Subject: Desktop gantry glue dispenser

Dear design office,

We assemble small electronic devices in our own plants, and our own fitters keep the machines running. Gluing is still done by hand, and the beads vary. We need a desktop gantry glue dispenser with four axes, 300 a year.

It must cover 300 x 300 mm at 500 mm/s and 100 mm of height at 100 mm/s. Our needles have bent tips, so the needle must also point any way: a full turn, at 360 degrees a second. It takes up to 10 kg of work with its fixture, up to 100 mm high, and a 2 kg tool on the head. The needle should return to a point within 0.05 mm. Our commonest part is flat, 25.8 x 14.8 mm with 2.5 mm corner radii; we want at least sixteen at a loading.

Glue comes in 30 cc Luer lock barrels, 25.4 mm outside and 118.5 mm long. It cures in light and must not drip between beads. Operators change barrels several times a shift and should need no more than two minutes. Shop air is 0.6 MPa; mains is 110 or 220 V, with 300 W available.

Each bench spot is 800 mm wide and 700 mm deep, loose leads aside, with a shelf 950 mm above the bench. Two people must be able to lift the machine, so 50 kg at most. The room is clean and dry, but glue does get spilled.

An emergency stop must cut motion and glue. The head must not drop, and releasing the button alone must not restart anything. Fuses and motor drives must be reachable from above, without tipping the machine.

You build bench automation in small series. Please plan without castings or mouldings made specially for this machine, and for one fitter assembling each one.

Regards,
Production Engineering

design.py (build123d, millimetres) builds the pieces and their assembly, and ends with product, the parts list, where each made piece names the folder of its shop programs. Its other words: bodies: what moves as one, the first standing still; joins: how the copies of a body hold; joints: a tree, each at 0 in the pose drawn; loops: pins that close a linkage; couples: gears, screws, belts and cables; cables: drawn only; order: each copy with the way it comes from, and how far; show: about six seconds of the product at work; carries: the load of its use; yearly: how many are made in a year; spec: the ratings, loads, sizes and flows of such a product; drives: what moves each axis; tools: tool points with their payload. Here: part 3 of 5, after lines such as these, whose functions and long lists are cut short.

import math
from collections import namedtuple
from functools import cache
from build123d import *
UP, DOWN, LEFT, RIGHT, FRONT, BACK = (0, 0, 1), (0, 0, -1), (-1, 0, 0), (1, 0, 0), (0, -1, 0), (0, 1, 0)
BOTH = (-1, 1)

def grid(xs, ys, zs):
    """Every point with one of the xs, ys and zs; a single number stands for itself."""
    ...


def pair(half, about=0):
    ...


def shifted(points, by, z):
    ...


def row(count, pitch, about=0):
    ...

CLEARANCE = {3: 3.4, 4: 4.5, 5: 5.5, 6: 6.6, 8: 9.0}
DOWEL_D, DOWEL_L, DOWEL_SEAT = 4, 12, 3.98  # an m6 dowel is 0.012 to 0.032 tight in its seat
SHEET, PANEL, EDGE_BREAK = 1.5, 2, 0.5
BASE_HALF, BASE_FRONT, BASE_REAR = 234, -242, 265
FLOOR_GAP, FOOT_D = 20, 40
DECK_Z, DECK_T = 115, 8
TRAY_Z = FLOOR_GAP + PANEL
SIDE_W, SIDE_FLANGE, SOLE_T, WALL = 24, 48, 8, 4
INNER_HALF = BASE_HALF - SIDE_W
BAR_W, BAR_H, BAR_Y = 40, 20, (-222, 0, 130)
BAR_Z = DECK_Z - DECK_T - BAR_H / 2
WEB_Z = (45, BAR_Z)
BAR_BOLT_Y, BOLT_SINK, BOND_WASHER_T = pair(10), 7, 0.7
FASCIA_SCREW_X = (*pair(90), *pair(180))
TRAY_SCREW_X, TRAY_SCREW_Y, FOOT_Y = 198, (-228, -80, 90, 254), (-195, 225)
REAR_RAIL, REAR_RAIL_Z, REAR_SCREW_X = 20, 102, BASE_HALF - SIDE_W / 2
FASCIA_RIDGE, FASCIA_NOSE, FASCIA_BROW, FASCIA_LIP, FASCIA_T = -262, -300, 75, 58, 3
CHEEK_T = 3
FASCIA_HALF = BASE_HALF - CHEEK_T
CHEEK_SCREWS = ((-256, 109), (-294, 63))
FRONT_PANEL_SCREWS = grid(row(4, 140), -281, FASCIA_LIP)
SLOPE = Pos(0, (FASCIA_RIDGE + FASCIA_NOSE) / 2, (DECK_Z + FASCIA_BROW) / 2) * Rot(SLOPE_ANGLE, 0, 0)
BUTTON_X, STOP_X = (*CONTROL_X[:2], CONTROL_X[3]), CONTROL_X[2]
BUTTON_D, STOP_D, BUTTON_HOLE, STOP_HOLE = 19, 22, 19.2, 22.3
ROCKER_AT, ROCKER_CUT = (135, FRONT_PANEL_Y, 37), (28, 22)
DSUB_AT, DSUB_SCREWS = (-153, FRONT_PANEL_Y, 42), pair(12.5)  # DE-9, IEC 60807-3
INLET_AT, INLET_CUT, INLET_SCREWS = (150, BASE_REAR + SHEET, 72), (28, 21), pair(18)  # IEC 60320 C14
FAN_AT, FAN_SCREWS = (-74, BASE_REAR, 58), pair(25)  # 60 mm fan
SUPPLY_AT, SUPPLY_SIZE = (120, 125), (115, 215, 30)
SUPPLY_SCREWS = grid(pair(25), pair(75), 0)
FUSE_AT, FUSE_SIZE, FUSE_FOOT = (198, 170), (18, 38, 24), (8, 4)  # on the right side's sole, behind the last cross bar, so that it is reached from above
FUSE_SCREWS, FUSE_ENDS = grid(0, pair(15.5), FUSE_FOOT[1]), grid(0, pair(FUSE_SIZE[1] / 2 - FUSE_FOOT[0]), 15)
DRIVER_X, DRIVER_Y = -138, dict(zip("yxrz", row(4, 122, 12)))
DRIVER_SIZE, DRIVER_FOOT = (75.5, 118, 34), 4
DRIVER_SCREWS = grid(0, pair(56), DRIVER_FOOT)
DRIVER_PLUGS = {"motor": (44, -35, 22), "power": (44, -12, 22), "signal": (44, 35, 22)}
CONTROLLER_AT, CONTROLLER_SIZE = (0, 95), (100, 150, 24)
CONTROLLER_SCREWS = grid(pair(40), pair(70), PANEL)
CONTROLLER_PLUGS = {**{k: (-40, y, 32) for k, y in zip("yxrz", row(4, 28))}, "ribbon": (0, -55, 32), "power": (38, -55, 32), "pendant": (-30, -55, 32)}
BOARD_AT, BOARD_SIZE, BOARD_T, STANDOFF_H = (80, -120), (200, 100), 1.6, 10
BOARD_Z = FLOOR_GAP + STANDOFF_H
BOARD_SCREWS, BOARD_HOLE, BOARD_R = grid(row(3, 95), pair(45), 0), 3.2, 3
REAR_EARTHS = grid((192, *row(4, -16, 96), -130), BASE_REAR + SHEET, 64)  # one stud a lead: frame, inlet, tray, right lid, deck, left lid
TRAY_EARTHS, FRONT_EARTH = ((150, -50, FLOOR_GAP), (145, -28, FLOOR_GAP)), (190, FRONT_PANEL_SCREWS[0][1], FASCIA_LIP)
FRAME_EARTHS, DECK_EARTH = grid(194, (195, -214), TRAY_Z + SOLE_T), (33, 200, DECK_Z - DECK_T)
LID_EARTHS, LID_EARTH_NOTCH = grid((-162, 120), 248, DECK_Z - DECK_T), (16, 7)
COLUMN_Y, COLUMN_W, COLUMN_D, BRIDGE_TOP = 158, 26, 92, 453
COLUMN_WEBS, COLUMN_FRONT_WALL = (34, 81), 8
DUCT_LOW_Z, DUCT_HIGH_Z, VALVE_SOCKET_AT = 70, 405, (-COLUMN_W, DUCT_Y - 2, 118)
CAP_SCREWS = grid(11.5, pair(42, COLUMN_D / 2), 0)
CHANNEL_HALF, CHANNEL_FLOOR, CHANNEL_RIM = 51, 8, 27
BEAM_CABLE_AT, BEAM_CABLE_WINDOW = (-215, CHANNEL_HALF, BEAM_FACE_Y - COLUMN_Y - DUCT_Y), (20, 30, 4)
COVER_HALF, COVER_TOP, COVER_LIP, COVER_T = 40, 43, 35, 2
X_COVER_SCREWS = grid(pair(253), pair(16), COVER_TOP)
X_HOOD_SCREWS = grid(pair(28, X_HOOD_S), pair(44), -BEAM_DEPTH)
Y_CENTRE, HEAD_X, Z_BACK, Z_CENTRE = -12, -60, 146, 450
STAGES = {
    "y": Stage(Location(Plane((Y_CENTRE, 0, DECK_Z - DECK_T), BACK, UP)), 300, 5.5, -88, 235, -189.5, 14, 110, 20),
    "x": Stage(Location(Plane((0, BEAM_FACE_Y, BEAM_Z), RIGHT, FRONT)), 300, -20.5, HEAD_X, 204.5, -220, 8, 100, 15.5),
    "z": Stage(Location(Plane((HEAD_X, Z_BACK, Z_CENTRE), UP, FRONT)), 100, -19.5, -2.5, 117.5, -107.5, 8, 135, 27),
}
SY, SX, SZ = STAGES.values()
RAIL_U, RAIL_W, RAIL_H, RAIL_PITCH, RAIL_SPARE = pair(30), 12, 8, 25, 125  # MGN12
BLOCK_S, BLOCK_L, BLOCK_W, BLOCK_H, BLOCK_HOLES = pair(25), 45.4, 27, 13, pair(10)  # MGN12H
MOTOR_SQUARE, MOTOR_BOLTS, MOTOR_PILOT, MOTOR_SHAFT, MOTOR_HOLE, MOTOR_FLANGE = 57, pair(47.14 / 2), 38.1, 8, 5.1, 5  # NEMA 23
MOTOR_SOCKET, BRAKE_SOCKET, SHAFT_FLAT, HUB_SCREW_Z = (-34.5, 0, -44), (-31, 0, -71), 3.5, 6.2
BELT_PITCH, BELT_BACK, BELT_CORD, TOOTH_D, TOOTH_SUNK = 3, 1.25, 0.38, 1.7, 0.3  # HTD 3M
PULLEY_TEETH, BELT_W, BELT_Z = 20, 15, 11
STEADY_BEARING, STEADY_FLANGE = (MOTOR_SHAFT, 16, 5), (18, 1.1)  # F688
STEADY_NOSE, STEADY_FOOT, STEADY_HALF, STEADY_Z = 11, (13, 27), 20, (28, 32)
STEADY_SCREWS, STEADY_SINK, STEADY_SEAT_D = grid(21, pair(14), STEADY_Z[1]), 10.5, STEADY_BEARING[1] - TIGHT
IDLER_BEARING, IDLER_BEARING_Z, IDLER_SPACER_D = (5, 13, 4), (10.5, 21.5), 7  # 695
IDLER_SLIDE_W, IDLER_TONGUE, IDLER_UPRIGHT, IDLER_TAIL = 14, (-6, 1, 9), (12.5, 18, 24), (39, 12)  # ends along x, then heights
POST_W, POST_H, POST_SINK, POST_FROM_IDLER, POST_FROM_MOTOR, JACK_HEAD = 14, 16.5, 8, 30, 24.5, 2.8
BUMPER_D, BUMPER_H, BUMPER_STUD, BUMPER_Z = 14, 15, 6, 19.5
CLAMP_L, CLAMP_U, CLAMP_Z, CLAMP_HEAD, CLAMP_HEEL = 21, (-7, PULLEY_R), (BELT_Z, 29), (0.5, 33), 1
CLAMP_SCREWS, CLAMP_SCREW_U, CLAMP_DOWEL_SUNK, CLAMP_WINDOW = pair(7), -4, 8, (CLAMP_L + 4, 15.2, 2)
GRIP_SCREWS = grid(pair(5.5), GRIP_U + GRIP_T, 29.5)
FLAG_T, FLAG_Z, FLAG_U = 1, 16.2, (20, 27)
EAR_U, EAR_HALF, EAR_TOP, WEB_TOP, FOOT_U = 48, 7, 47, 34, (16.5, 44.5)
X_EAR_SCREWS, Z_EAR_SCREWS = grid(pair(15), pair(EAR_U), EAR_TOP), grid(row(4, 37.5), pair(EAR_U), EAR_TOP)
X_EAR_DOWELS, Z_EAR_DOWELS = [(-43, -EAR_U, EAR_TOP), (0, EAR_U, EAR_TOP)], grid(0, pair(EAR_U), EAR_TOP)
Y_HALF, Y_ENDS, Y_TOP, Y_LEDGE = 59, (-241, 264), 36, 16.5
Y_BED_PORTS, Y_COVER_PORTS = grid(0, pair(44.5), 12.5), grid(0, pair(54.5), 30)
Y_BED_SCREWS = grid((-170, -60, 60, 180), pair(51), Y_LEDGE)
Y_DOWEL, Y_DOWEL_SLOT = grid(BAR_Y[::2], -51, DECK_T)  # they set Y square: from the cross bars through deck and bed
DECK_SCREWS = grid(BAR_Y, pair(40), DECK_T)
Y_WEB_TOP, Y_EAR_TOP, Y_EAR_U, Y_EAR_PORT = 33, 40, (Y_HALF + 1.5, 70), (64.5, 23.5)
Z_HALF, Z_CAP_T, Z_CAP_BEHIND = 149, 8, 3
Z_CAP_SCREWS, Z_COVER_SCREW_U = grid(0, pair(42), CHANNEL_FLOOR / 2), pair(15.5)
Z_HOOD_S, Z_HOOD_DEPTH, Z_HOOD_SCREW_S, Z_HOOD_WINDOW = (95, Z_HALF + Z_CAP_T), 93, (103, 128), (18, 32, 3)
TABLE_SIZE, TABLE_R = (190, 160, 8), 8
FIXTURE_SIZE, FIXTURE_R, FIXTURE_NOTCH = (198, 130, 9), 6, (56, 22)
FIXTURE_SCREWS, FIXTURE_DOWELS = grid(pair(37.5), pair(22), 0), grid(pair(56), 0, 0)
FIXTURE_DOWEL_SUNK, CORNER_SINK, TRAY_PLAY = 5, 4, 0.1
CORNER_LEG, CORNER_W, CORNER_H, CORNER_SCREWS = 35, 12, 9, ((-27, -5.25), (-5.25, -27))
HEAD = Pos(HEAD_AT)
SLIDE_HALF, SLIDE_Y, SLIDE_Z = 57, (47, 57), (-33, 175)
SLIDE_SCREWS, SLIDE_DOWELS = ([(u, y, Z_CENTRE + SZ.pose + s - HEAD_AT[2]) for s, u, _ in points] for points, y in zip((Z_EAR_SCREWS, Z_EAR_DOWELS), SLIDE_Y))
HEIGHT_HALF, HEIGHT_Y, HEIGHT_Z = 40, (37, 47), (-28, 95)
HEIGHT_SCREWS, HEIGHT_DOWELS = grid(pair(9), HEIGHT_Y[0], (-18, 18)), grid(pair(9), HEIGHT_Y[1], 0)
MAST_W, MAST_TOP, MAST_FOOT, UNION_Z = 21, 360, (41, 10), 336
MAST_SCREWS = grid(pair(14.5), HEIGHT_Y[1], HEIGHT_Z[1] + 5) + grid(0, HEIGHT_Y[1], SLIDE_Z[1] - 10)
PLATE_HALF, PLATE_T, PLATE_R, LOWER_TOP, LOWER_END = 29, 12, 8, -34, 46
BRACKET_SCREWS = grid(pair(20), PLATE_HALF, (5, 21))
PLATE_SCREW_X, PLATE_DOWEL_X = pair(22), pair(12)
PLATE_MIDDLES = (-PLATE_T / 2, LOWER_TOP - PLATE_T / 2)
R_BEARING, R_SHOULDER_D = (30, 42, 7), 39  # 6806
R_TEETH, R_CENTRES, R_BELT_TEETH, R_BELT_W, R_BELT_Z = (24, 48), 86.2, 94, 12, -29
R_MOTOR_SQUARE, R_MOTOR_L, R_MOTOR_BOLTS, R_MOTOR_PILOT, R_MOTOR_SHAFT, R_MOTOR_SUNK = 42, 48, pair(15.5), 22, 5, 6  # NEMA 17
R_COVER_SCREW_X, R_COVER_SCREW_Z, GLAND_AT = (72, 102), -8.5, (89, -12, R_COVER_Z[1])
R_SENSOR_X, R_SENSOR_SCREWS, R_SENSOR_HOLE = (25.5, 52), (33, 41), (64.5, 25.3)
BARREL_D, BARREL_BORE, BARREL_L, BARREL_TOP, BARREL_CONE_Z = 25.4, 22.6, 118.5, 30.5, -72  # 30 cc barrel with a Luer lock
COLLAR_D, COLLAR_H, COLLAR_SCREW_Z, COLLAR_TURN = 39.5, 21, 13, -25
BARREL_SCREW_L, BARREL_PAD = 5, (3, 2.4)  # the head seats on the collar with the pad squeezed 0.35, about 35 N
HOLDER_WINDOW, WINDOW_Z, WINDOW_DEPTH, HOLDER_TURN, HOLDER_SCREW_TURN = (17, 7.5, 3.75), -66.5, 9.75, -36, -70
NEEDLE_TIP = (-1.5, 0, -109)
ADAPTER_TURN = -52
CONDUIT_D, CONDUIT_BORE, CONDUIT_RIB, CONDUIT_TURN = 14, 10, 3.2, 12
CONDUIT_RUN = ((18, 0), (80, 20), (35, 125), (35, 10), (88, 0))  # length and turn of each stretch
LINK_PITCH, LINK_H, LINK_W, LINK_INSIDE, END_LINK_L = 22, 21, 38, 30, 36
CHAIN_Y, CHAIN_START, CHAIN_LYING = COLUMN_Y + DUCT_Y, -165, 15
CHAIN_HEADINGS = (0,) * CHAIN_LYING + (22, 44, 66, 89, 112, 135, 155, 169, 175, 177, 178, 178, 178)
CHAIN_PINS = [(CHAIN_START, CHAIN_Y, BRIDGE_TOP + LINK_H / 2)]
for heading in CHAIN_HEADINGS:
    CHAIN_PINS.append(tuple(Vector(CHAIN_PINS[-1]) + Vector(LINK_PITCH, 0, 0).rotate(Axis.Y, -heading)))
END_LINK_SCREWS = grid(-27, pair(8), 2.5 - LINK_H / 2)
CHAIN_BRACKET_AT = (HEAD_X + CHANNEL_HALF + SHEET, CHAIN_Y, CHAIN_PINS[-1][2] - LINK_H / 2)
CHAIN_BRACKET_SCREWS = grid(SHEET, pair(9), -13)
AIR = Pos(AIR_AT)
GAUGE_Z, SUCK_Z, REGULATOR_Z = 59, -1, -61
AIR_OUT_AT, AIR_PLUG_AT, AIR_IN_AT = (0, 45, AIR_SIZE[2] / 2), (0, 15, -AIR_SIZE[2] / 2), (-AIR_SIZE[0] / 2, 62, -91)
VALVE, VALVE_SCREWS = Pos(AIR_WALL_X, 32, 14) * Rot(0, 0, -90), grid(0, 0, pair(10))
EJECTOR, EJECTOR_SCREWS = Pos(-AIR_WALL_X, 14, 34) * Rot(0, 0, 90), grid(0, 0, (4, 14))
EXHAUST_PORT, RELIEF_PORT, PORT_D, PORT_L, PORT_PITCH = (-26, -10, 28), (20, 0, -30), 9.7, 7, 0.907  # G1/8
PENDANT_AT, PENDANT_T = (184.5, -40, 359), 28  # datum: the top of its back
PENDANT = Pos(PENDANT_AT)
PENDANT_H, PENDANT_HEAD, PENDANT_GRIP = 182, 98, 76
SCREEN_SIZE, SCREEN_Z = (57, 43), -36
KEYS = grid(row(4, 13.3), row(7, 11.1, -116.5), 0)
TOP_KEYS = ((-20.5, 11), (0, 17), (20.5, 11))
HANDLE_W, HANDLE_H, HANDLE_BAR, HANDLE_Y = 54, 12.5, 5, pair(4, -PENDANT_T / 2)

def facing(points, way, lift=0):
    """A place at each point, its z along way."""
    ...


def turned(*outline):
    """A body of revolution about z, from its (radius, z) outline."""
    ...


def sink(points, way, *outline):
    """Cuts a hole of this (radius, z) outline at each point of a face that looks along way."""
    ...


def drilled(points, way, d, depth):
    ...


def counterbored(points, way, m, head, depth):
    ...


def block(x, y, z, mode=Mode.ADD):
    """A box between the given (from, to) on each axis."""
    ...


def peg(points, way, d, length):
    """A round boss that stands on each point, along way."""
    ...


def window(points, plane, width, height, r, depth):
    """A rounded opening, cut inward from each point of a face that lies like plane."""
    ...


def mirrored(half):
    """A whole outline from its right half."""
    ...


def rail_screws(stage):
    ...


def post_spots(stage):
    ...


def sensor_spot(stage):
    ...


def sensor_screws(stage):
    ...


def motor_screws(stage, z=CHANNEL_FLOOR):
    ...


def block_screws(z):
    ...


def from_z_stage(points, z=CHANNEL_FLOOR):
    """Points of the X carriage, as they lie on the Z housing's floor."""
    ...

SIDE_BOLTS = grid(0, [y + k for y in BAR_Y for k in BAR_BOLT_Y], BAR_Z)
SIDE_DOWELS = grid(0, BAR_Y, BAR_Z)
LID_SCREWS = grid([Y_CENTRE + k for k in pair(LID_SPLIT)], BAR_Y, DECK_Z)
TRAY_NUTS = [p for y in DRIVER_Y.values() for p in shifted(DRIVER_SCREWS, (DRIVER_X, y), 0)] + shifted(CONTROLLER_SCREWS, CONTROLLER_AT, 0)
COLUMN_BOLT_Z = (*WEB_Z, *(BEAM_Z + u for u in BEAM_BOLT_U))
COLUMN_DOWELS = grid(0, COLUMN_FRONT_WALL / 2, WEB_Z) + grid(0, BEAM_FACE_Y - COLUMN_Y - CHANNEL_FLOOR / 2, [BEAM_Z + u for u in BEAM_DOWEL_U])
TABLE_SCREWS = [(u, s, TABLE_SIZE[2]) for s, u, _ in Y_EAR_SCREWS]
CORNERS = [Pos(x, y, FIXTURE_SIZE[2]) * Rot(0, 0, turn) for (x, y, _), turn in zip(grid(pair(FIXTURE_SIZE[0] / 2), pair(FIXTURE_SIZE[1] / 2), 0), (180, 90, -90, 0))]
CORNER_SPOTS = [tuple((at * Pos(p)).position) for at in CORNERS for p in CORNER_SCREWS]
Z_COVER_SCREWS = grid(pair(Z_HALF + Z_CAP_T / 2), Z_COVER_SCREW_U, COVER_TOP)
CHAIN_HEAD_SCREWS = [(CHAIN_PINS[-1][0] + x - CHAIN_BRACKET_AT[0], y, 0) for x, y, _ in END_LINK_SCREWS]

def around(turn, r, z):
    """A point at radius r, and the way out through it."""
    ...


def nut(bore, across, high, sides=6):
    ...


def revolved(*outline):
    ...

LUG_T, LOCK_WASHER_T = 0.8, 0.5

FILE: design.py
@cache
def lead_plug(long, wide, thick):
    """A keyed three-pole plug that hangs down from the origin."""
    with BuildPart() as plug:
        block(pair(wide / 2), pair(thick / 2), (-long, 0))
        block(pair(0.6), (thick / 2 - 0.8, thick / 2), (-long, 0), Mode.SUBTRACT)
    return plug.part


R_SENSOR_H, R_PLUG_Z = 10, (14, 34)  # its lead parts inside the motor cover
R_SENSOR_Z = (LOWER_TOP - PLATE_T - R_SENSOR_H, LOWER_TOP - PLATE_T)


@cache
def make_r_sensor():
    with BuildPart() as sensor:
        block(R_SENSOR_X, pair(7), R_SENSOR_Z)
        fillet(sensor.edges().filter_by(Axis.Y), 1.2)
        counterbored(grid(R_SENSOR_SCREWS, 0, R_SENSOR_Z[0]), DOWN, 3, 3.5, R_SENSOR_H)
    return sensor.part


# ================================================================ bought: drag chain and conduit
def link_cheeks(outline, inner):
    """A pair of side plates: the inner pair carries the pins, the outer pair the eyes."""
    thick = (LINK_W - LINK_INSIDE) / 4 - 0.1
    for side in BOTH:
        y = side * (LINK_INSIDE / 2 if inner else LINK_W / 2 - thick)
        extrude(Plane.XZ.offset(-y) * outline, thick, dir=(0, side, 0))


def link_outline(eye, toward):
    """A side plate: round about its own pin, hollowed for its neighbour's."""
    r = LINK_H / 2
    with BuildSketch(Plane.XY) as outline:
        Polygon((eye, -r), (eye + toward * 18, -r), (eye + toward * 16, r), (eye, r), align=None)
        with Locations((eye, 0)):
            Circle(r)
        with Locations((eye + toward * LINK_PITCH, 0)):
            Circle(r + 0.3, mode=Mode.SUBTRACT)
    return outline.sketch


def link_pins(x):
    for side in BOTH:
        peg([(x, side * LINK_INSIDE / 2, 0)], (0, side, 0), 5, (LINK_W - LINK_INSIDE) / 2)


def link_eyes(x):
    for side in BOTH:
        drilled([(x, side * LINK_W / 2, 0)], (0, side, 0), 5.2, 2)


def link_panel():
    """The sunk panel of an outer plate, with the eye's boss and a wedge-shaped rib left standing."""
    with BuildSketch(mode=Mode.PRIVATE) as panel, Locations((LINK_PITCH, 0)):
        Circle(7.5)
        Polygon((0, 7.5), (-11.5, 7.5), (-9.5, 0), (-11.5, -7.5), (0, -7.5), align=None)
        Circle(4.8, mode=Mode.SUBTRACT)
        Polygon((-6, 1), (-8.5, 3), (-8.5, -3), align=None, mode=Mode.SUBTRACT)
    return panel.sketch


@cache
def make_chain_link():
    """Origin at its first pin; +z is the inside of the bend."""
    r, middle, inside = LINK_H / 2, LINK_PITCH / 2, LINK_INSIDE / 2
    with BuildPart() as link:
        link_cheeks(link_outline(0, 1), True)
        link_cheeks(link_outline(LINK_PITCH, -1), False)
        for side in BOTH:
            block(pair(0.2, middle), (side * inside, side * LINK_W / 2), pair(r))
            for z in pair(r - 1):
                block(pair(1.5, middle), (side * (inside - 1), side * LINK_W / 2), pair(1, z))
            extrude(Plane.XZ.offset(side * LINK_W / 2) * link_panel(), 0.5, dir=(0, side, 0), mode=Mode.SUBTRACT)
        block(pair(7, middle), pair(inside - 0.2), (-r, 2 - r))
        block(pair(4.5, middle), pair(inside - 0.2), (r - 2, r))
        link_pins(0)
        link_eyes(LINK_PITCH)
    return link.part

def end_link(inner):
    r = LINK_H / 2
    with BuildPart() as link:
        with BuildSketch(mode=Mode.PRIVATE) as outline:
            Polygon((0, -r), (0, r), (10 - END_LINK_L, r), (-END_LINK_L, r - 8 * inner - 1), (-END_LINK_L, -r), align=None)
            Circle(r)
        link_cheeks(outline.sketch, inner)
        block((-END_LINK_L, -12), pair(LINK_W / 2 - 1 - 2 * inner), (-r, END_LINK_SCREWS[0][2]))
        drilled(END_LINK_SCREWS, UP, CLEARANCE[3], 3)
        link_pins(0) if inner else link_eyes(0)
    return link.part


@cache
def make_chain_foot():
    return end_link(False)


@cache
def make_chain_head():
    return end_link(True)


CONDUIT_L = sum(length for length, _ in CONDUIT_RUN)
CONDUIT_AT = (GLAND_AT[0], GLAND_AT[1], GLAND_AT[2] + 14)


def conduit_station(s):
    """Point and direction of the conduit's centre line, s from its end in the gland."""
    point, heading = Vector(), math.pi / 2
    for k, (length, turn) in enumerate(CONDUIT_RUN):
        step = s if k == len(CONDUIT_RUN) - 1 else min(s, length)
        swept = math.radians(turn) * step / length
        chord = 2 * step / swept * math.sin(swept / 2) if swept else step
        point += Vector(math.cos(heading + swept / 2), 0, math.sin(heading + swept / 2)) * chord
        heading, s = heading + swept, s - step
    return point, Vector(math.cos(heading), 0, math.sin(heading))


@cache
def make_conduit():
    def hoop(s, d):
        point, way = conduit_station(s)
        return Wire.make_circle(d / 2, Plane(point, BACK, way))

    ribs = round(CONDUIT_L / CONDUIT_RIB)
    with BuildPart() as hose:
        add(Solid.make_loft([hoop(CONDUIT_L * k / (2 * ribs), CONDUIT_D - 2.2 * (k % 2)) for k in range(2 * ribs + 1)], ruled=True))
        add(Solid.make_loft([hoop((CONDUIT_L + 2) * k / 60 - 1, CONDUIT_BORE) for k in range(61)], ruled=True), mode=Mode.SUBTRACT)
    return hose.part


@cache
def make_conduit_gland():
    bore, seat, valley = CONDUIT_BORE / 2, CONDUIT_D / 2 + 0.05, 14 + 3.5 * CONDUIT_RIB
    claw = ((seat, valley + 0.9), (seat - 0.5, valley), (seat - 0.5, valley - 0.7), (seat, valley - 0.7))  # catches behind a rib of the conduit
    with BuildPart() as gland:
        add(nut(16, 19.5, 4))
        add(turned((bore, -8), (8, -8), (8, 0), (9, 0), (9, 14), (10.2, 14), (10.2, 27), (9.2, 28), (seat, 28), *claw, (seat, 14), (bore, 14)))
        with PolarLocations(10.2, 8), Locations((0, 0, 19.5)):
            Box(1.4, 1.4, 11)
    return gland.part


TIE_STANDOFF, LEAD_BUNDLE, HOSE_BUNDLE = 5, (7.8, 4.4), (11, 10.4)


def tie_band(long, wide):
    """A cable tie drawn round a bundle of this size, with its head on the left."""
    with BuildSketch() as band:
        SlotOverall(long + 2.2, wide + 2.2)
        with Locations((-long / 2 - 2.7, 0)):
            RectangleRounded(4.5, 4.5, 0.8)
        SlotOverall(long, wide, mode=Mode.SUBTRACT)
    extrude(band.sketch, 1.6, both=True)


@cache
def make_cable_tie():
    with BuildPart() as tie:
        tie_band(*LEAD_BUNDLE)
        block(pair(6.25, 2.5), (3, TIE_STANDOFF), pair(6.25))  # adhesive base
    return tie.part


@cache
def loose_tie(bundle):
    with BuildPart() as tie:
        tie_band(*bundle)
    return tie.part


# ================================================================ bought: syringe and air
BARREL_END = BARREL_TOP - BARREL_L
BARREL_NECK = BARREL_CONE_Z - BARREL_D / 2 + 5
PISTON_Z = -25


@cache
def make_barrel_pad():
    d, thick = BARREL_PAD
    return revolved((0, -BARREL_SCREW_L), (d / 2, -BARREL_SCREW_L), (d / 2, -BARREL_SCREW_L - thick), (0, -BARREL_SCREW_L - thick))


@cache
def make_barrel():
    r, bore = BARREL_D / 2, BARREL_BORE / 2
    with BuildPart() as barrel:
        with BuildSketch(Plane.XY.offset(BARREL_TOP)):
            SlotOverall(39, 27)
            Circle(bore, mode=Mode.SUBTRACT)
        extrude(amount=-2)
        add(turned((bore, BARREL_TOP), (r, BARREL_TOP), (r, BARREL_CONE_Z), (5, BARREL_NECK), (5, BARREL_END), (4, BARREL_END), (4, BARREL_NECK - 0.5),
                   (2, BARREL_NECK - 0.5), (2, BARREL_END), (1, BARREL_END), (1, BARREL_NECK + 1), (3.6, BARREL_NECK + 1), (bore, BARREL_CONE_Z + 1)))
    return barrel.part


@cache
def make_glue():
    bore = BARREL_BORE / 2
    return revolved((0, BARREL_END), (1, BARREL_END), (1, BARREL_NECK + 1), (3.6, BARREL_NECK + 1), (bore, BARREL_CONE_Z + 1), (bore, PISTON_Z), (0, PISTON_Z - 6))


@cache
def make_piston():
    bore = BARREL_BORE / 2 + 0.02
    return revolved((0, PISTON_Z - 6), (bore, PISTON_Z), (bore, PISTON_Z + 14), (bore - 1, PISTON_Z + 14), (bore - 1, PISTON_Z + 1), (0, PISTON_Z - 4.5))


ADAPTER_TOP, O_RING_Z = BARREL_TOP + 25, BARREL_TOP - 8


@cache
def make_adapter():
    """Its two hooks turn under the barrel's ears."""
    top, plug = BARREL_TOP, BARREL_BORE / 2 - 0.15
    with BuildPart() as adapter:
        with BuildSketch(Plane.XY.offset(top - 5)):
            Polygon(*mirrored([(8, -13), (22.5, -8), (22.5, 8), (8, 13)]), align=None)
        extrude(amount=10)
        block(pair(14.5), pair(14), (top - 5, top), Mode.SUBTRACT)
        drilled([(0, 0, top)], UP, 40, 2)
        with BuildSketch(Plane.XZ):
            Polygon((-17, top + 5), (17, top + 5), (4, top + 14), (-4, top + 14), align=None)
        extrude(amount=1, both=True)
        add(turned((0, top - 12), (plug - 1, top - 12), (plug, top - 11), (plug, O_RING_Z - 1.3), (9.7, O_RING_Z - 1.3), (9.7, O_RING_Z + 1.3), (plug, O_RING_Z + 1.3),
                   (plug, top + 1), (5.2, top + 1), (5.2, top + 15), (4, top + 15), (4, top + 17), (5.5, top + 17), (5.5, top + 22), (4, top + 22), (4, ADAPTER_TOP), (0, ADAPTER_TOP)))
        drilled([(0, 0, ADAPTER_TOP)], UP, 2.5, 37)
    return adapter.part


@cache
def make_o_ring():
    with BuildPart() as ring:
        Torus(10.5, 1)
    return ring.part


HUB_END = BARREL_END - 9.5


@cache
def make_needle_hub():
    top, luer = BARREL_NECK - 1.5, 1.98
    return revolved((luer, top), (3.9, top), (3.9, top - 1), (3.2, top - 1), (3.2, BARREL_END - 3), (1.9, BARREL_END - 4.5), (1.7, HUB_END), (0.65, HUB_END), (0.65, BARREL_END - 3), (luer, BARREL_END - 1))


@cache
def make_cannula():
    """Its tip is bent, so that R can aim it."""
    with BuildPart() as cannula:
        with BuildLine() as path:
            FilletPolyline((0, 0, HUB_END + 6), (0, 0, NEEDLE_TIP[2] + 7), NEEDLE_TIP, radius=8)
        with BuildSketch(Plane.XY.offset(HUB_END + 6)):
            Circle(0.65)
            Circle(0.42, mode=Mode.SUBTRACT)
        sweep(path=path.line)
    return cannula.part


UNION_AT = (0, HEIGHT_Y[0] - 9, UNION_Z)
UNION_ENDS = (14, -19)


@cache
def make_union():
    with BuildPart() as union:
        add(turned((0, 14), (7.2, 14), (8, 13), (8, 2), (5.5, 0.5), (5.5, -1), (7.4, -2.5), (7.4, -13), (6.6, -14), (0, -14)))
        peg([(0, 0, 0)], BACK, 8, 9)
        drilled([(0, 0, 14)], UP, 3, 28)
        drilled([(0, 9, 0)], BACK, 3, 6.5)
    return union.part


@cache
def make_union_collet():
    return revolved((1.5, -14), (4, -14), (4, -15.5), (6.2, -16.5), (6.2, -18.3), (5.5, UNION_ENDS[1]), (1.5, UNION_ENDS[1]))


BULKHEAD_ENDS = (13, -14)


@cache
def make_bulkhead():
    """Push-in bulkhead fitting for 6 mm tube, M12 x 1."""
    with BuildPart() as fitting:
        add(nut(4, 14, 3.5))
        add(turned((2, BULKHEAD_ENDS[1]), (6, BULKHEAD_ENDS[1]), (6, 7), (5, 7.5), (6, 8), (6, 10), (4, 10), (4, 11.5), (5.3, 11.5), (5.3, BULKHEAD_ENDS[0]), (2, BULKHEAD_ENDS[0])))
    return fitting.part


@cache
def make_valve_plug():
    """GX12 panel socket with its plug."""
    return revolved((0, -9), (6, -9), (6, 0), (7.5, 0), (7.5, 2), (6.3, 2), (6.3, 3), (7, 3), (7, 9), (5.8, 9), (5.8, 12), (4.5, 14), (0, 14))


@cache
def make_gauge():
    """40 mm panel gauge with a G1/8 stem at the back; z = 0 is the panel's face."""
    return revolved((0, -40), (4.85, -40), (4.85, -26), (20.5, -26), (20.5, 0), (23.5, 0), (23.5, 2.5), (22, 5.5), (19.5, 5.5), (18.5, 4.5), (18.5, -2), (0, -2))


@cache
def make_gauge_dial():
    with BuildPart() as dial:
        with BuildSketch(Plane.XY.offset(-2)):
            Circle(18.5)
        extrude(amount=1)
        with BuildSketch(Plane.XY.offset(-1)):
            with PolarLocations(15.5, 21, -45, 270, endpoint=True):
                Rectangle(3.5, 0.5)
        extrude(amount=-0.3, mode=Mode.SUBTRACT)
    return dial.part


@cache
def make_gauge_hand():
    with BuildPart() as hand:
        with BuildSketch():
            Polygon((-8, -1.8), (15, -0.25), (15, 0.25), (-8, 1.8), align=None, rotation=228)
        extrude(amount=0.5)
        peg([(0, 0, -1)], UP, 4.5, 2)
    return hand.part


@cache
def make_gauge_glass():
    return revolved((0, 3), (18.5, 3), (18.5, 4.5), (0, 4.5))


@cache
def make_gauge_stirrup():
    with BuildPart() as stirrup:
        block(pair(24), pair(7), (-28.5, -SHEET))
        block(pair(22.5), pair(7), (-27, 0), Mode.SUBTRACT)
        drilled([(0, 0, -27)], UP, 10.2, 1.5)
    return stirrup.part


@cache
def make_gauge_fitting():
    with BuildPart() as fitting:
        add(nut(9.7, 14, 13))
        peg([(0, 0, 13)], UP, 13, 10)
        drilled([(0, 0, 13)], DOWN, 3, 7)
        peg([(0, 0, 18)], RIGHT, 9, 14)
        drilled([(14, 0, 18)], RIGHT, 2.5, 14)
    return fitting.part


@cache
def make_suck_valve():
    """Panel needle valve that feeds the ejector; z = 0 is the panel's face."""
    with BuildPart() as valve:
        block(pair(12), pair(9), (-22, -SHEET))
        peg([(-20, 0, -14)], RIGHT, 10, 40)
        peg([(0, 0, -SHEET)], UP, 14, 7.5)
        peg([(0, 0, 6)], UP, 6, 10)
        drilled([(20, 0, -14)], RIGHT, 2.5, 40)
    return valve.part


def fluted_knob(d, low, high, flutes):
    with BuildPart() as knob:
        peg([(0, 0, low)], UP, d, high - low)
        fillet(knob.edges().sort_by(Axis.Z)[-1], d / 12)
        with PolarLocations(d / 2 + d / 40, flutes), Locations((0, 0, low + 0.3 * (high - low))):
            Cylinder(d / 14, high - low, align=(Align.CENTER, Align.CENTER, Align.MIN), mode=Mode.SUBTRACT)
    return knob.part


@cache
def make_suck_knob():
    with BuildPart() as knob:
        add(fluted_knob(13.5, 9, 21, 10))
        drilled([(0, 0, 9)], DOWN, 5.96, 7)
    return knob.part


@cache
def make_regulator():
    """Size 20 regulator with its fittings; z = 0 is the panel's face, y is up."""
    with BuildPart() as regulator:
        block(pair(20), pair(20), (-42, -SHEET))
        fillet(regulator.edges().filter_by(Axis.Z), 4)
        peg([(0, 0, -SHEET)], UP, 30, 11.5)
        block((-20, -4), (-36, -20), (-36, -16))
        peg([(-8, 20, -32)], BACK, 12, 8)
        peg([(-20, 0, -34)], LEFT, 9, 4)
        peg([(-4, -30, -30)], RIGHT, 9, 4)
        drilled([RELIEF_PORT], RIGHT, PORT_D, PORT_L + 1)
    return regulator.part


@cache
def make_regulator_knob():
    with BuildPart() as knob:
        add(fluted_knob(28, 10, 38, 12))
        sink([(0, 0, 38)], UP, (10.5, 0), (10.5, -0.8), (9.7, -0.8), (9.7, -0.3), (0, -0.3))
    return knob.part


@cache
def port_valve(d, long):
    """A small valve that screws into a G1/8 port."""
    with BuildPart() as valve:
        add(nut(4, 14, 6))
        add(turned((2, -PORT_L), (PORT_D / 2, -PORT_L), (PORT_D / 2, 0), (d / 2, 0), (d / 2, long - 1), (d / 2 - 1, long), (0, long), (0, 6), (2, 6)))
    return valve.part


@cache
def make_solenoid_valve():
    """3/2 valve with its coil below and a tee on its exhaust; y = 0 lies on the box's wall."""
    with BuildPart() as valve:
        block(pair(13.5), (-18, 0), pair(27))
        block(pair(11), (-22, -1), (-62, -27))
        peg([(0, -18, -18)], FRONT, 12, 8)
        peg([(0, -10, 27)], UP, 12, 8)
        peg([(-13.5, -10, 16)], LEFT, 9, 12.5)
        peg([EXHAUST_PORT], DOWN, 13, 18)
        drilled([EXHAUST_PORT], UP, PORT_D, PORT_L + 1)
        drilled(VALVE_SCREWS, BACK, 3, 8)
    return valve.part


@cache
def make_ejector():
    with BuildPart() as ejector:
        block(pair(6), (-18, 0), (-14, 20))
        peg([(0, -10, -14)], DOWN, 9, 6)
        peg([(6, -10, -6)], RIGHT, 9, 6)
        peg([(0, -10, 20)], UP, 11, 20)
        drilled(EJECTOR_SCREWS, BACK, 3, 8)
    return ejector.part


# ================================================================ bought: electrics
BUTTON_BACK, STOP_BACK = -30, -38


@cache
def make_button():
    r = BUTTON_D / 2
    return revolved((0, BUTTON_BACK), (7, BUTTON_BACK), (7, -18), (r, -18), (r, 0), (11, 0), (11, 0.8), (9.3, 2.2), (8.2, 2.2), (8.2, 0.6), (7.2, 0.6), (7.2, 2.4), (0, 2.7))


@cache
def make_stop_switch():
    r = STOP_D / 2
    return revolved((0, STOP_BACK), (r - 0.6, STOP_BACK), (r - 0.6, -16), (r, -16), (r, 0), (14, 0), (14, 4), (12, 6), (7, 6), (7, 8), (0, 8))


@cache
def make_stop_mushroom():
    with BuildPart() as head:
        with BuildSketch(Plane.XZ):
            with BuildLine():
                Polyline((0, 17.5), (0, 8), (15, 8), (15, 14))
                RadiusArc((15, 14), (13, 16.3), -2.5)
                RadiusArc((13, 16.3), (0, 17.5), -71)
            make_face()
        revolve(axis=Axis.Z)
    return head.part


ROCKER_BACK = -26


@cache
def make_rocker_case():
    x, y = (v / 2 - 0.05 for v in ROCKER_CUT)
    with BuildPart() as case:
        block(pair(x), pair(y), (-20, 0))
        fillet(case.edges().filter_by(Axis.Z), 0.8)
        block(pair(15.5), pair(12.5), (0, 2.2))
        block(pair(10.8), pair(8.3), (-2, 2.2), Mode.SUBTRACT)
        for side in BOTH:
            with BuildSketch(Plane.XZ):
                Polygon((side * x, -PANEL), (side * (x + 0.5), -PANEL), (side * x, -12), align=None)
            extrude(amount=5, both=True)
            block(pair(3.2, side * 6), pair(4), (ROCKER_BACK, -20))
    return case.part


@cache
def make_rocker():
    with BuildPart() as rocker:
        with BuildSketch(Plane.XZ):
            Polygon((-10.5, -2), (10.5, -2), (10.5, 7), (0, 3.6), (-10.5, 2.8), align=None)
        extrude(amount=8, both=True)
    return rocker.part


def d_shell(z, high, grow=0, mode=Mode.ADD):
    with BuildSketch(Plane.XY.offset(z)) as shell:
        Trapezoid(17.2 + 2 * grow, 8 + 2 * grow, 80, rotation=180)
        fillet(shell.vertices(), 2 + grow)
    extrude(shell.sketch, high, mode=mode)


JACK_POST_H = 5


@cache
def make_dsub_socket():
    with BuildPart() as socket:
        with BuildSketch():
            RectangleRounded(31, 12.5, 1.5)
        extrude(amount=1)
        d_shell(1, 6)
        d_shell(-10, 10, 0.6)
        drilled(grid(DSUB_SCREWS, 0, 1), UP, 3.2, 1)
    return socket.part


@cache
def make_jack_post():
    with BuildPart() as post:
        add(nut(3, 4.8, JACK_POST_H - 1))
        peg([(0, 0, 0.4)], DOWN, 3, 6.4)
    return post.part


PLUG_L = 34


@cache
def make_dsub_plug():
    """Moulded plug of the pendant's lead; z = 0 is its face."""
    with BuildPart() as plug:
        with BuildSketch(Plane.XZ) as outline:
            Polygon(*mirrored([(16, 0), (16, 8), (9.4, 8), (9.4, 20), (5.5, 24)]), align=None)
        extrude(amount=7, both=True)
        fillet(plug.edges().filter_by(Axis.Y), 1.2)
        add(turned((0, 23), (4.6, 23), *[p for z in (25, 28, 31) for p in ((4.6, z), (5.6, z), (5.4, z + 2), (4.6, z + 2))], (4.4, PLUG_L), (0, PLUG_L)))
        d_shell(0, 2.2, 0.1, Mode.SUBTRACT)
        drilled(grid(DSUB_SCREWS, 0, 8), UP, 3.3, 8)
    return plug.part


@cache
def make_thumbscrew():
    return revolved((0, -11), (1.5, -11), (1.5, 0), (2.5, 0), (2.5, 10), (3, 11), (3, 21), (2.2, 22), (0, 22))


INLET_BACK = -28


@cache
def make_inlet():
    with BuildPart() as inlet:
        with BuildSketch():
            SlotOverall(46, 14)
            RectangleRounded(INLET_CUT[0] + 3, INLET_CUT[1] + 3, 3)
        extrude(amount=3)
        with BuildSketch():
            RectangleRounded(INLET_CUT[0] - 0.6, INLET_CUT[1] - 0.6, 2)
        extrude(amount=INLET_BACK)
        window([(0, 0, 3)], Plane.XY, 24, 16.5, 2, 16)
        for x, y in ((-7, -2), (0, 2), (7, -2)):
            block(pair(1, x), pair(2, y), (-13, 0))
        drilled(grid(INLET_SCREWS, 0, 3), UP, CLEARANCE[3], 3)
    return inlet.part


@cache
def make_fan():
    with BuildPart() as fan:
        with BuildSketch():
            RectangleRounded(60, 60, 4)
            Circle(28, mode=Mode.SUBTRACT)
            Circle(13)
            with PolarLocations(20.5, 4, 45):
                Rectangle(17, 2.5)
        extrude(amount=15)
        with PolarLocations(19.5, 7, 10), Locations(Pos(0, 0, 7.5) * Rot(40, 0, 0)):
            Box(15, 12, 1)
        drilled(grid(FAN_SCREWS, FAN_SCREWS, 15), UP, 4.3, 15)
    return fan.part


SUPPLY_TERMINALS = {"mains": (40, -100, 18), "earth": (25, -100, 18), "24 V": (-30, -100, 18)}


@cache
def make_supply():
    wide, long, high = SUPPLY_SIZE
    with BuildPart() as supply:
        block(pair(wide / 2), pair(long / 2), (0, high))
        block(pair(wide / 2 - 1.2), (-long / 2, 16 - long / 2), (8, high), Mode.SUBTRACT)
        block(pair(46), pair(6, -100), (8, 18))
        drilled([(15, 50, high)], UP, 56, 3)
        window(grid(row(10, 9), -60, high), Plane.XY, 4, 40, 2, 3)
        drilled(SUPPLY_SCREWS, DOWN, 4, 4)  # its maker allows screws 3 deep
    return supply.part


@cache
def make_fuse_holder():
    """Closed terminal block; the fuse comes out upward with its carrier"""
    (wide, long, high), (ear, foot) = FUSE_SIZE, FUSE_FOOT
    with BuildPart() as holder:
        block(pair(wide / 2), pair(long / 2), (0, foot))
        block(pair(wide / 2), pair(long / 2 - ear), (0, high))
        block(pair(4), pair(9), (high, high + 3))
        drilled(FUSE_SCREWS, UP, CLEARANCE[3], foot)
    return holder.part


@cache
def make_driver():
    wide, long, high = DRIVER_SIZE
    with BuildPart() as driver:
        block(pair(wide / 2), pair(long / 2), (0, DRIVER_FOOT))
        block(pair(wide / 2), pair(long / 2 - 8), (0, high))
        for x in row(5, 6, -20):
            block(pair(1.6, x), pair(long / 2), (high - 10, high), Mode.SUBTRACT)
        drilled(DRIVER_SCREWS, UP, CLEARANCE[3], DRIVER_FOOT)
    return driver.part


@cache
def make_driver_terminals():
    with BuildPart() as strip:
        block((DRIVER_SIZE[0] / 2, DRIVER_SIZE[0] / 2 + 2), pair(49), (8, 17))
        for (x, y, z), poles in zip(DRIVER_PLUGS.values(), (4, 2, 5)):
            block((DRIVER_SIZE[0] / 2, x + 6), pair(2.54 * poles, y), (8, z))
    return strip.part


@cache
def make_controller():
    wide, long, high = CONTROLLER_SIZE
    with BuildPart() as controller:
        block(pair(wide / 2), pair(long / 2), (0, PANEL))
        block(pair(wide / 2), pair(long / 2 - 10), (0, high))
        for name, (x, y, z) in CONTROLLER_PLUGS.items():
            size = (4, 11) if len(name) == 1 else (17 if name == "ribbon" else 7, 4.5)
            block(pair(size[0], x), pair(size[1], y), (high, z))
        drilled(CONTROLLER_SCREWS, UP, CLEARANCE[3], PANEL)
    return controller.part


# ================================================================ bought: teach pendant
PENDANT_SOCKET = (0, -PENDANT_T / 2, -PENDANT_H)
KEY_FACE = -PENDANT_T + 1


def key_shapes(grow):
    with BuildSketch(Plane.XZ.offset(-KEY_FACE - 2)) as keys:
        with Locations(*KEYS):
            RectangleRounded(11.6 + grow, 9.4 + grow, 1.8)
        for x, wide in TOP_KEYS:
            with Locations((x, -71)):
                RectangleRounded(wide + grow, 10 + grow, 1.8)
    return keys.sketch


@cache
def make_pendant_case():
    head, grip = PENDANT_HEAD / 2, PENDANT_GRIP / 2
    with BuildPart() as case:
        with BuildSketch(Plane.XZ) as outline:
            with BuildLine():
                ThreePointArc((-head, -6), (0, 0), (head, -6))
                for side in BOTH:
                    Line((side * head, -6), (side * head, -68))
                    Spline((side * head, -68), (side * (grip - 1), -108), tangents=((0, -1), (0, -1)))
                    Line((side * (grip - 1), -108), (side * grip, 3 - PENDANT_H))
                    Line((side * grip, 3 - PENDANT_H), (side * 18, -PENDANT_H))
                Line((-18, -PENDANT_H), (18, -PENDANT_H))
            make_face()
            fillet(outline.vertices().filter_by(lambda v: abs(v.X) > 30 and (v.Y > -10 or v.Y < -170)), 8)
            fillet(outline.vertices().filter_by(lambda v: abs(abs(v.X) - 18) < 0.1), 30)
        extrude(amount=PENDANT_T)
        faces = case.faces().sort_by(Axis.Y)
        fillet(faces[0].edges() + faces[-1].edges(), 6)
        window([(0, -PENDANT_T, -82)], Plane.XZ, 60, 149, 4, 1)
        window([(0, -PENDANT_T, SCREEN_Z)], Plane.XZ, *SCREEN_SIZE, 1.5, 3)
        block(pair(28), (KEY_FACE + 2, KEY_FACE + 3.5), (-157, -64), Mode.SUBTRACT)
        extrude(key_shapes(0.4), 3, mode=Mode.SUBTRACT)
        block(pair(HANDLE_W / 2), HANDLE_Y, (-5, 0), Mode.SUBTRACT)
        drilled([(x, *PENDANT_SOCKET[1:]) for x in DSUB_SCREWS], DOWN, 3, 5)
    return case.part


@cache
def make_pendant_keys():
    with BuildPart() as mat:
        block(pair(28), (KEY_FACE + 2, KEY_FACE + 3.5), (-157, -64))
        extrude(key_shapes(0), 3.2)
    return mat.part


@cache
def make_pendant_screen():
    with BuildPart() as screen:
        with BuildSketch(Plane.XZ.offset(PENDANT_T - 3)):
            with Locations((0, SCREEN_Z)):
                RectangleRounded(*SCREEN_SIZE, 1.5)
        extrude(amount=1.5)
    return screen.part


@cache
def make_pendant_handle():
    half = HANDLE_W / 2
    with BuildPart() as handle:
        with BuildSketch(Plane.XZ.offset(-HANDLE_Y[1])) as outline:
            Polygon(*mirrored([(half - HANDLE_BAR - 1.5, HANDLE_H - HANDLE_BAR), (half - HANDLE_BAR, 0), (half - HANDLE_BAR, -5), (half, -5), (half, 0), (half - 2.5, HANDLE_H)]), align=None)
            fillet(outline.vertices().filter_by(lambda v: v.Y > HANDLE_H - 1), 6)
            fillet(outline.vertices().filter_by(lambda v: abs(v.Y - HANDLE_H + HANDLE_BAR) < 0.1 and abs(v.X) < half - HANDLE_BAR), 3)
        extrude(amount=HANDLE_Y[1] - HANDLE_Y[0])
        block(pair(half - HANDLE_BAR), HANDLE_Y, (-5, -1.5))
    return handle.part


# ================================================================ where the copies lie
def on(frame, points, way=UP, lift=0):
    return [frame * at for at in facing(points, way, lift)]


def each_stage(places):
    """The places that a function gives in a stage's own axes, for Y, X and Z in turn."""
    return [stage.frame * at for stage in STAGES.values() for at in places(stage)]


def both_sides(points, lift=0):
    """Places that look outward at points of the right side, and at their mirror images."""
    return [at for side in BOTH for at in facing([(side * x, y, z) for x, y, z in points], (side, 0, 0), lift)]


def at_clamps(points, way=UP, lift=0):
    """Places on the three belt clamps."""
    return each_stage(lambda s: on(Pos(s.pose + s.clamp, 0, 0), points, way, lift))


def at_motors(z=0):
    return each_stage(lambda s: [Pos(s.motor, 0, z)])


def at_idlers(*heights):
    return each_stage(lambda s: [Pos(s.idler, 0, z) for z in heights])


def post_places(stage, lift=0):
    """The idler's stop post stands on the slide's tail, the motor's on the floor."""
    return [Pos(s, u, z + lift) for (s, u, _), z in zip(post_spots(stage), (IDLER_TAIL[1], CHANNEL_FLOOR))]


def panel_place(point, way=FRONT):
    """On an upright panel: z out of its face, y up."""
    return Location(Plane(point, Vector(UP).cross(Vector(way)), way))


def point_of(place, point=(0, 0, 0)):
    return tuple((place * Pos(point)).position)


WORLD = Location()
TRAY = Pos(0, 0, FLOOR_GAP)
Y_SLED, X_SLED, Z_SLED = (stage.frame * Pos(stage.pose, 0, 0) for stage in STAGES.values())
TABLE = Pos(Y_CENTRE, SY.pose, DECK_Z - DECK_T + Y_EAR_TOP)
FIXTURE = TABLE * Pos(0, 0, TABLE_SIZE[2])
R_MOTOR = HEAD * Pos(R_CENTRES, 0, -R_MOTOR_SUNK) * Rot(180, 0, 0)
COLLAR, HOLDER, SYRINGE = (HEAD * Rot(0, 0, turn) for turn in (COLLAR_TURN, HOLDER_TURN, ADAPTER_TURN))
DSUB, ROCKER = panel_place(DSUB_AT), panel_place(ROCKER_AT)
INLET, FAN = panel_place(INLET_AT, BACK), panel_place(FAN_AT)
PLUGS = [DSUB * Pos(0, 0, JACK_POST_H), PENDANT * Pos(PENDANT_SOCKET) * Rot(180, 0, 0)]
GAUGE, SUCK, REGULATOR = (AIR * panel_place((0, 0, z)) for z in (GAUGE_Z, SUCK_Z, REGULATOR_Z))
GAUGE_FITTING = GAUGE * Pos(0, 0, -28.5) * Rot(0, 180, 0)
AIR_PORTS = on(AIR, [AIR_OUT_AT]) + on(AIR, [AIR_IN_AT], LEFT) + on(AIR, [AIR_PLUG_AT], DOWN)
SUPPLY, CONTROLLER, BOARD = Pos(*SUPPLY_AT, TRAY_Z), Pos(*CONTROLLER_AT, TRAY_Z), Pos(*BOARD_AT, BOARD_Z)
FUSE = Pos(*FUSE_AT, TRAY_Z + SOLE_T)
DRIVERS = {k: Pos(DRIVER_X, y, TRAY_Z) for k, y in DRIVER_Y.items()}
# Each earth lug has its own stud or screw, and lies on a toothed washer that bites the bare metal; it points along its place's x.
EARTH_STUDS = [*[(Location(Plane(p, UP if k else DOWN, FRONT)), SHEET) for k, p in enumerate(REAR_EARTHS)],
               *[(Location(Plane(p, way, UP)), PANEL) for p, way in zip(TRAY_EARTHS, (RIGHT, BACK))], (Location(Plane(FRONT_EARTH, LEFT, DOWN)), PANEL)]  # place, sheet
EARTH_TAPS = [*[Location(Plane(p, way, UP)) for p, way in zip(FRAME_EARTHS, (BACK, FRONT))], Location(Plane(DECK_EARTH, RIGHT, DOWN)),
              *[Location(Plane(p, FRONT, DOWN)) for p in LID_EARTHS]]
EARTH_FACES = [at * Pos(0, 0, t) for at, t in EARTH_STUDS] + EARTH_TAPS
LUGS, LUG_TOPS = ([at * Pos(0, 0, LOCK_WASHER_T + t) for at in EARTH_FACES] for t in (0, LUG_T))
BAR_BOLT_SEATS = both_sides(shifted(SIDE_BOLTS, (BASE_HALF, 0), BAR_Z), -BOLT_SINK)
COLUMN_BOLT_SEATS = both_sides(grid(BASE_HALF + COLUMN_W, [COLUMN_Y + y for y in COLUMN_WEBS], COLUMN_BOLT_Z), -BOLT_SINK)
BARREL_SCREWS = [at for turn in (0, 180) for at in on(COLLAR, *around(turn, COLLAR_D / 2, COLLAR_SCREW_Z))]
CONDUIT = HEAD * Pos(CONDUIT_AT) * Rot(0, 0, CONDUIT_TURN)
LEFT_COLUMN, RIGHT_COLUMN = (Pos(side * BASE_HALF, COLUMN_Y, 0) for side in BOTH)
COLUMN_CAPS = [LEFT_COLUMN * Pos(0, COLUMN_D, BRIDGE_TOP - PANEL) * Rot(0, 0, 180), RIGHT_COLUMN * Pos(0, 0, BRIDGE_TOP - PANEL)]
Y_END_PLATES = [SY.frame * Pos(Y_ENDS[0], 0, 0) * Rot(0, 0, 180), SY.frame * Pos(Y_ENDS[1], 0, 0)]
Z_CAPS = [SZ.frame * Rot(0, 0, turn) * Pos(Z_HALF, 0, 0) for turn in (180, 0)]
CHAIN_FOOT, CHAIN_HEAD = Pos(CHAIN_PINS[0]), Pos(CHAIN_PINS[-1])
SIDE_EDGING, BEAM_EDGING = panel_place((-INNER_HALF, CHAIN_Y, DUCT_LOW_Z), RIGHT), Pos(point_of(SX.frame, BEAM_CABLE_AT))
HOOD_EDGING = Location(Plane((*CHAIN_BRACKET_AT[:2], CHAIN_PINS[-1][2]), UP, RIGHT))
TIE_SPOTS = [point_of(HEAD, (-39, y - TIE_STANDOFF, z)) for y, z in ((SLIDE_Y[0], 148), (HEIGHT_Y[0], 84))]
LEAD_TIE = Location(Plane((-102, 86, 565), (1, 0, 0.15), (-0.15, 0.15, 1)))
HOSE_TIE = Location(Plane((-118, 130, 613), (1, -0.2, 0), (-0.2, -1, 0.2)))

AT = {
    "Cross bar": [Pos(0, y, BAR_Z) for y in BAR_Y],
    "Cross bar dowel": both_sides(shifted(SIDE_DOWELS, (INNER_HALF, 0), BAR_Z), -DOWEL_L / 2),
    "Cross bar washer": BAR_BOLT_SEATS,
    "Cross bar bolt": [at * Pos(0, 0, BOND_WASHER_T) for at in BAR_BOLT_SEATS],
    "Y dowel": on(SY.frame, [Y_DOWEL, Y_DOWEL_SLOT], UP, -DECK_T - DOWEL_L / 2),
    "Deck screw": on(SY.frame, DECK_SCREWS),
    "Lid screw": facing(LID_SCREWS, UP),
    "Fascia screw": facing(grid(FASCIA_SCREW_X, BAR_Y[0] + BAR_W / 2, BAR_Z), BACK),
    "Cheek": [Pos(side * (FASCIA_HALF + CHEEK_T / 2), 0, 0) for side in BOTH],
    "Cheek screw": both_sides([(BASE_HALF, y, z) for y, z in CHEEK_SCREWS]),
    "Front panel screw": facing(FRONT_PANEL_SCREWS, DOWN, PANEL),
    "Rear rail screw": facing(grid(pair(REAR_SCREW_X), BASE_REAR + SHEET + REAR_RAIL, REAR_RAIL_Z), BACK, -5.5),
    "Rear panel screw": facing(grid(pair(REAR_SCREW_X), BASE_REAR + SHEET, WEB_Z[0]), BACK),

    "Tray screw": facing(grid(pair(TRAY_SCREW_X), TRAY_SCREW_Y, FLOOR_GAP), DOWN),
    "Foot": [Pos(p) for p in grid(pair(TRAY_SCREW_X), FOOT_Y, TRAY_Z)],
    "Button": on(SLOPE, grid(BUTTON_X, 0, 0)),
    "Button nut": on(SLOPE, grid(BUTTON_X, 0, -FASCIA_T), DOWN),
    "Jack post": on(DSUB, grid(DSUB_SCREWS, 0, 1)),
    "Jack post nut": on(DSUB, grid(DSUB_SCREWS, 0, -PANEL), DOWN),
    "Pendant plug": PLUGS,
    "Thumbscrew": [at for plug in PLUGS for at in on(plug, grid(DSUB_SCREWS, 0, 8))],
    "Inlet screw": on(INLET, grid(INLET_SCREWS, 0, 3)),
    "Inlet nut": on(INLET, grid(INLET_SCREWS, 0, -SHEET), DOWN),
    "Fan screw": on(FAN, grid(FAN_SCREWS, FAN_SCREWS, -SHEET), DOWN),
    "Fan nut": on(FAN, grid(FAN_SCREWS, FAN_SCREWS, 15)),
    "Tray nut": on(TRAY, TRAY_NUTS, DOWN),
    "Supply screw": on(SUPPLY, SUPPLY_SCREWS, DOWN, PANEL),
    "Fuse screw": on(FUSE, FUSE_SCREWS),
    "Stepper driver": list(DRIVERS.values()),
    "Driver terminals": list(DRIVERS.values()),
    "Driver screw": [at for driver in DRIVERS.values() for at in on(driver, DRIVER_SCREWS)],
    "Controller screw": on(CONTROLLER, CONTROLLER_SCREWS),
    "Standoff": on(BOARD, BOARD_SCREWS, UP, -STANDOFF_H),
    "Board screw": on(BOARD, BOARD_SCREWS, UP, BOARD_T),
    "Earth stud": [at for at, _ in EARTH_STUDS],
    "Lock washer": EARTH_FACES,
    "Ring lug": LUGS,
    "Earth nut": LUG_TOPS[:len(EARTH_STUDS)],
    "Earth screw": LUG_TOPS[len(EARTH_STUDS):-2],
    "Lid earth screw": LUG_TOPS[-2:],
    "Valve plug": [AIR_PORTS[2], *on(LEFT_COLUMN, [VALVE_SOCKET_AT], LEFT)],
    "Column dowel": both_sides([(BASE_HALF, COLUMN_Y + y, z) for _, y, z in COLUMN_DOWELS], -DOWEL_L / 2)[:-1],
    "Column washer": COLUMN_BOLT_SEATS,
    "Column bolt": [at * Pos(0, 0, BOND_WASHER_T) for at in COLUMN_BOLT_SEATS],
    "Column cap": COLUMN_CAPS,
    "Column cap screw": [at for cap in COLUMN_CAPS for at in on(cap, CAP_SCREWS, UP, PANEL)],
    "Long rail": [stage.frame * Pos(stage.middle, u, stage.seat) for stage in (SY, SX) for u in RAIL_U],
    "Short rail": [SZ.frame * Pos(SZ.middle, u, SZ.seat) for u in RAIL_U],
    "Rail screw": each_stage(lambda s: facing(rail_screws(s), UP, RAIL_H - 4.5)),
    "Rail block": each_stage(lambda s: [Pos(s.pose + k, u, s.seat) for k in BLOCK_S for u in RAIL_U]),
    "Block screw short": on(Y_SLED, block_screws(Y_WEB_TOP - 3)),
    "Block screw": on(X_SLED, block_screws(WEB_TOP - 4)) + on(Z_SLED, block_screws(WEB_TOP - 4)),
    "Motor": [stage.frame * Pos(stage.motor, 0, 0) for stage in (SY, SX)],
    "Rotor": [stage.frame * Pos(stage.motor, 0, 0) for stage in (SY, SX)],
    "Motor screw": each_stage(lambda s: facing(motor_screws(s, -MOTOR_FLANGE), DOWN)),
    "Pulley": at_motors(),
    "Pulley screw": each_stage(lambda s: facing([(s.motor - SHAFT_FLAT, 0, HUB_SCREW_Z)], LEFT, 4)),
    "Pulley bracket": at_motors(),
    **dict.fromkeys(("Pulley inner ring", "Pulley outer ring"), at_motors(STEADY_Z[1] + STEADY_FLANGE[1] - STEADY_BEARING[2])),
    "Pulley bracket screw": [at for place in at_motors() for at in on(place, STEADY_SCREWS, UP, -STEADY_SINK)],
    "Idler slide": at_idlers(0),
    "Jack screw": each_stage(lambda s: facing([(post_spots(s)[0][0] - POST_W / 2, 0, BUMPER_Z)], RIGHT, -JACK_HEAD)),
    "Idler": each_stage(lambda s: [Pos(s.idler, 0, 0) * Rot(0, 0, (s.motor - s.idler) / BELT_PITCH % 1 * 360 / PULLEY_TEETH)]),
    **dict.fromkeys(("Idler inner ring", "Idler outer ring"), at_idlers(*IDLER_BEARING_Z)),
    "Idler foot": at_idlers(IDLER_TONGUE[2]),
    "Idler spacer": at_idlers(IDLER_BEARING_Z[0] + IDLER_BEARING[2]),
    "Idler screw": at_idlers(IDLER_BEARING_Z[1] + IDLER_BEARING[2]),
    **dict.fromkeys(("Belt clamp", "Clamp plate"), at_clamps([(0, 0, 0)])),
    "Clamp plate screw": at_clamps(GRIP_SCREWS, BACK),
    "Clamp dowel": at_clamps([(0, CLAMP_SCREW_U, CLAMP_Z[1])], UP, -CLAMP_DOWEL_SUNK),
    "Clamp screw": each_stage(lambda s: [Pos(s.pose + s.clamp + k, CLAMP_SCREW_U, Y_WEB_TOP if s is SY else WEB_TOP) for k in CLAMP_SCREWS]),
    "Bumper": [at * end for at in at_clamps([(0, 0, BUMPER_Z)]) for way in (LEFT, RIGHT) for end in facing([(0, 0, 0)], way, CLAMP_L / 2)],
    "Stop post": each_stage(post_places),
    "Idler post screw": each_stage(lambda s: post_places(s, POST_H - POST_SINK)[:1]),
    "Bumper screw": each_stage(lambda s: post_places(s, POST_H - POST_SINK)[1:]),
    "Home sensor": each_stage(lambda s: [Pos(sensor_spot(s))]),
    "Sensor plug": each_stage(lambda s: facing([sensor_spot(s)], UP, -6)),
    "Sensor screw": each_stage(lambda s: facing(sensor_screws(s), UP, 4)),
    "Home flag": each_stage(lambda s: [Pos(s.pose + s.carriage / 2, 0, s.seat)]),
    "Flag screw": each_stage(lambda s: facing(grid(s.pose + s.carriage / 2, FLAG_U, s.seat + FLAG_Z), RIGHT, FLAG_T)),
    "Y bed screw": on(SY.frame, Y_BED_SCREWS),
    "Y end plate": Y_END_PLATES,
    "Y end screw": [at for plate in Y_END_PLATES for at in on(plate, Y_BED_PORTS + Y_COVER_PORTS, RIGHT, PANEL)],
    "Table screw": on(TABLE, TABLE_SCREWS, UP, -4.5),
    "Fixture dowel": on(FIXTURE, FIXTURE_DOWELS, UP, -FIXTURE_DOWEL_SUNK),
    "Fixture screw": on(FIXTURE, FIXTURE_SCREWS, UP, FIXTURE_SIZE[2]),
    "Fixture corner": [FIXTURE * at for at in CORNERS],
    "Corner screw": on(FIXTURE, CORNER_SPOTS, UP, CORNER_H - CORNER_SINK),
    "Cover pad": [SX.frame * Rot(0, 0, turn) * Pos(X_COVER_SCREWS[-1][0] - 2, 0, COVER_LIP) for turn in (0, 180)],
    "X cover screw": on(SX.frame, X_COVER_SCREWS),
    "X hood screw": on(SX.frame, X_HOOD_SCREWS, DOWN, SHEET),
    "Z housing dowel": on(X_SLED, X_EAR_DOWELS, UP, -DOWEL_L / 2),
    "Z housing screw": on(SZ.frame, from_z_stage(X_EAR_SCREWS)),
    "Z cap": Z_CAPS,
    "Z cap screw": [at for cap in Z_CAPS for at in on(cap, Z_CAP_SCREWS, RIGHT, Z_CAP_T - 4.5)],
    "Z cover screw": on(SZ.frame, Z_COVER_SCREWS),
    "Z hood screw": [at for side in BOTH for at in on(SZ.frame, grid(Z_HOOD_SCREW_S, side * CHANNEL_HALF, CHANNEL_FLOOR / 2), (0, side, 0), SHEET)],
    "Chain bracket screw": on(Pos(CHAIN_BRACKET_AT), CHAIN_BRACKET_SCREWS, RIGHT),
    "Hood nut": on(Pos(CHAIN_BRACKET_AT), CHAIN_BRACKET_SCREWS, LEFT, 2 * SHEET),
    "Chain nut": on(Pos(CHAIN_BRACKET_AT), CHAIN_HEAD_SCREWS, DOWN, SHEET),
    "Chain link": [Pos(pin) * Rot(0, -heading, 0) for pin, heading in zip(CHAIN_PINS, CHAIN_HEADINGS)],
    "Chain screw": on(CHAIN_FOOT, END_LINK_SCREWS) + on(CHAIN_HEAD, END_LINK_SCREWS),
    "Slide screw": on(HEAD, SLIDE_SCREWS, FRONT, -5.5),
    "Slide dowel": on(HEAD, SLIDE_DOWELS, FRONT, -DOWEL_L / 2),
    "Height plate dowel": on(HEAD, HEIGHT_DOWELS, FRONT, -DOWEL_L / 2),
    "Height plate screw": on(HEAD, HEIGHT_SCREWS, FRONT, -5.5),
    "Mast screw": on(HEAD, MAST_SCREWS, BACK, 5),
    "Bracket screw": on(HEAD, BRACKET_SCREWS, FRONT),
    "Plate dowel": on(HEAD, grid(PLATE_DOWEL_X, PLATE_HALF, PLATE_MIDDLES), BACK, -DOWEL_L / 2),
    "Plate screw": on(HEAD, grid(PLATE_SCREW_X, HEIGHT_Y[0], PLATE_MIDDLES), BACK, -4.5),
    "R inner ring": [HEAD * Pos(0, 0, z) for z in (-R_BEARING[2], LOWER_TOP - PLATE_T)],
    "R outer ring": [HEAD * Pos(0, 0, z) for z in (-R_BEARING[2], LOWER_TOP - PLATE_T)],
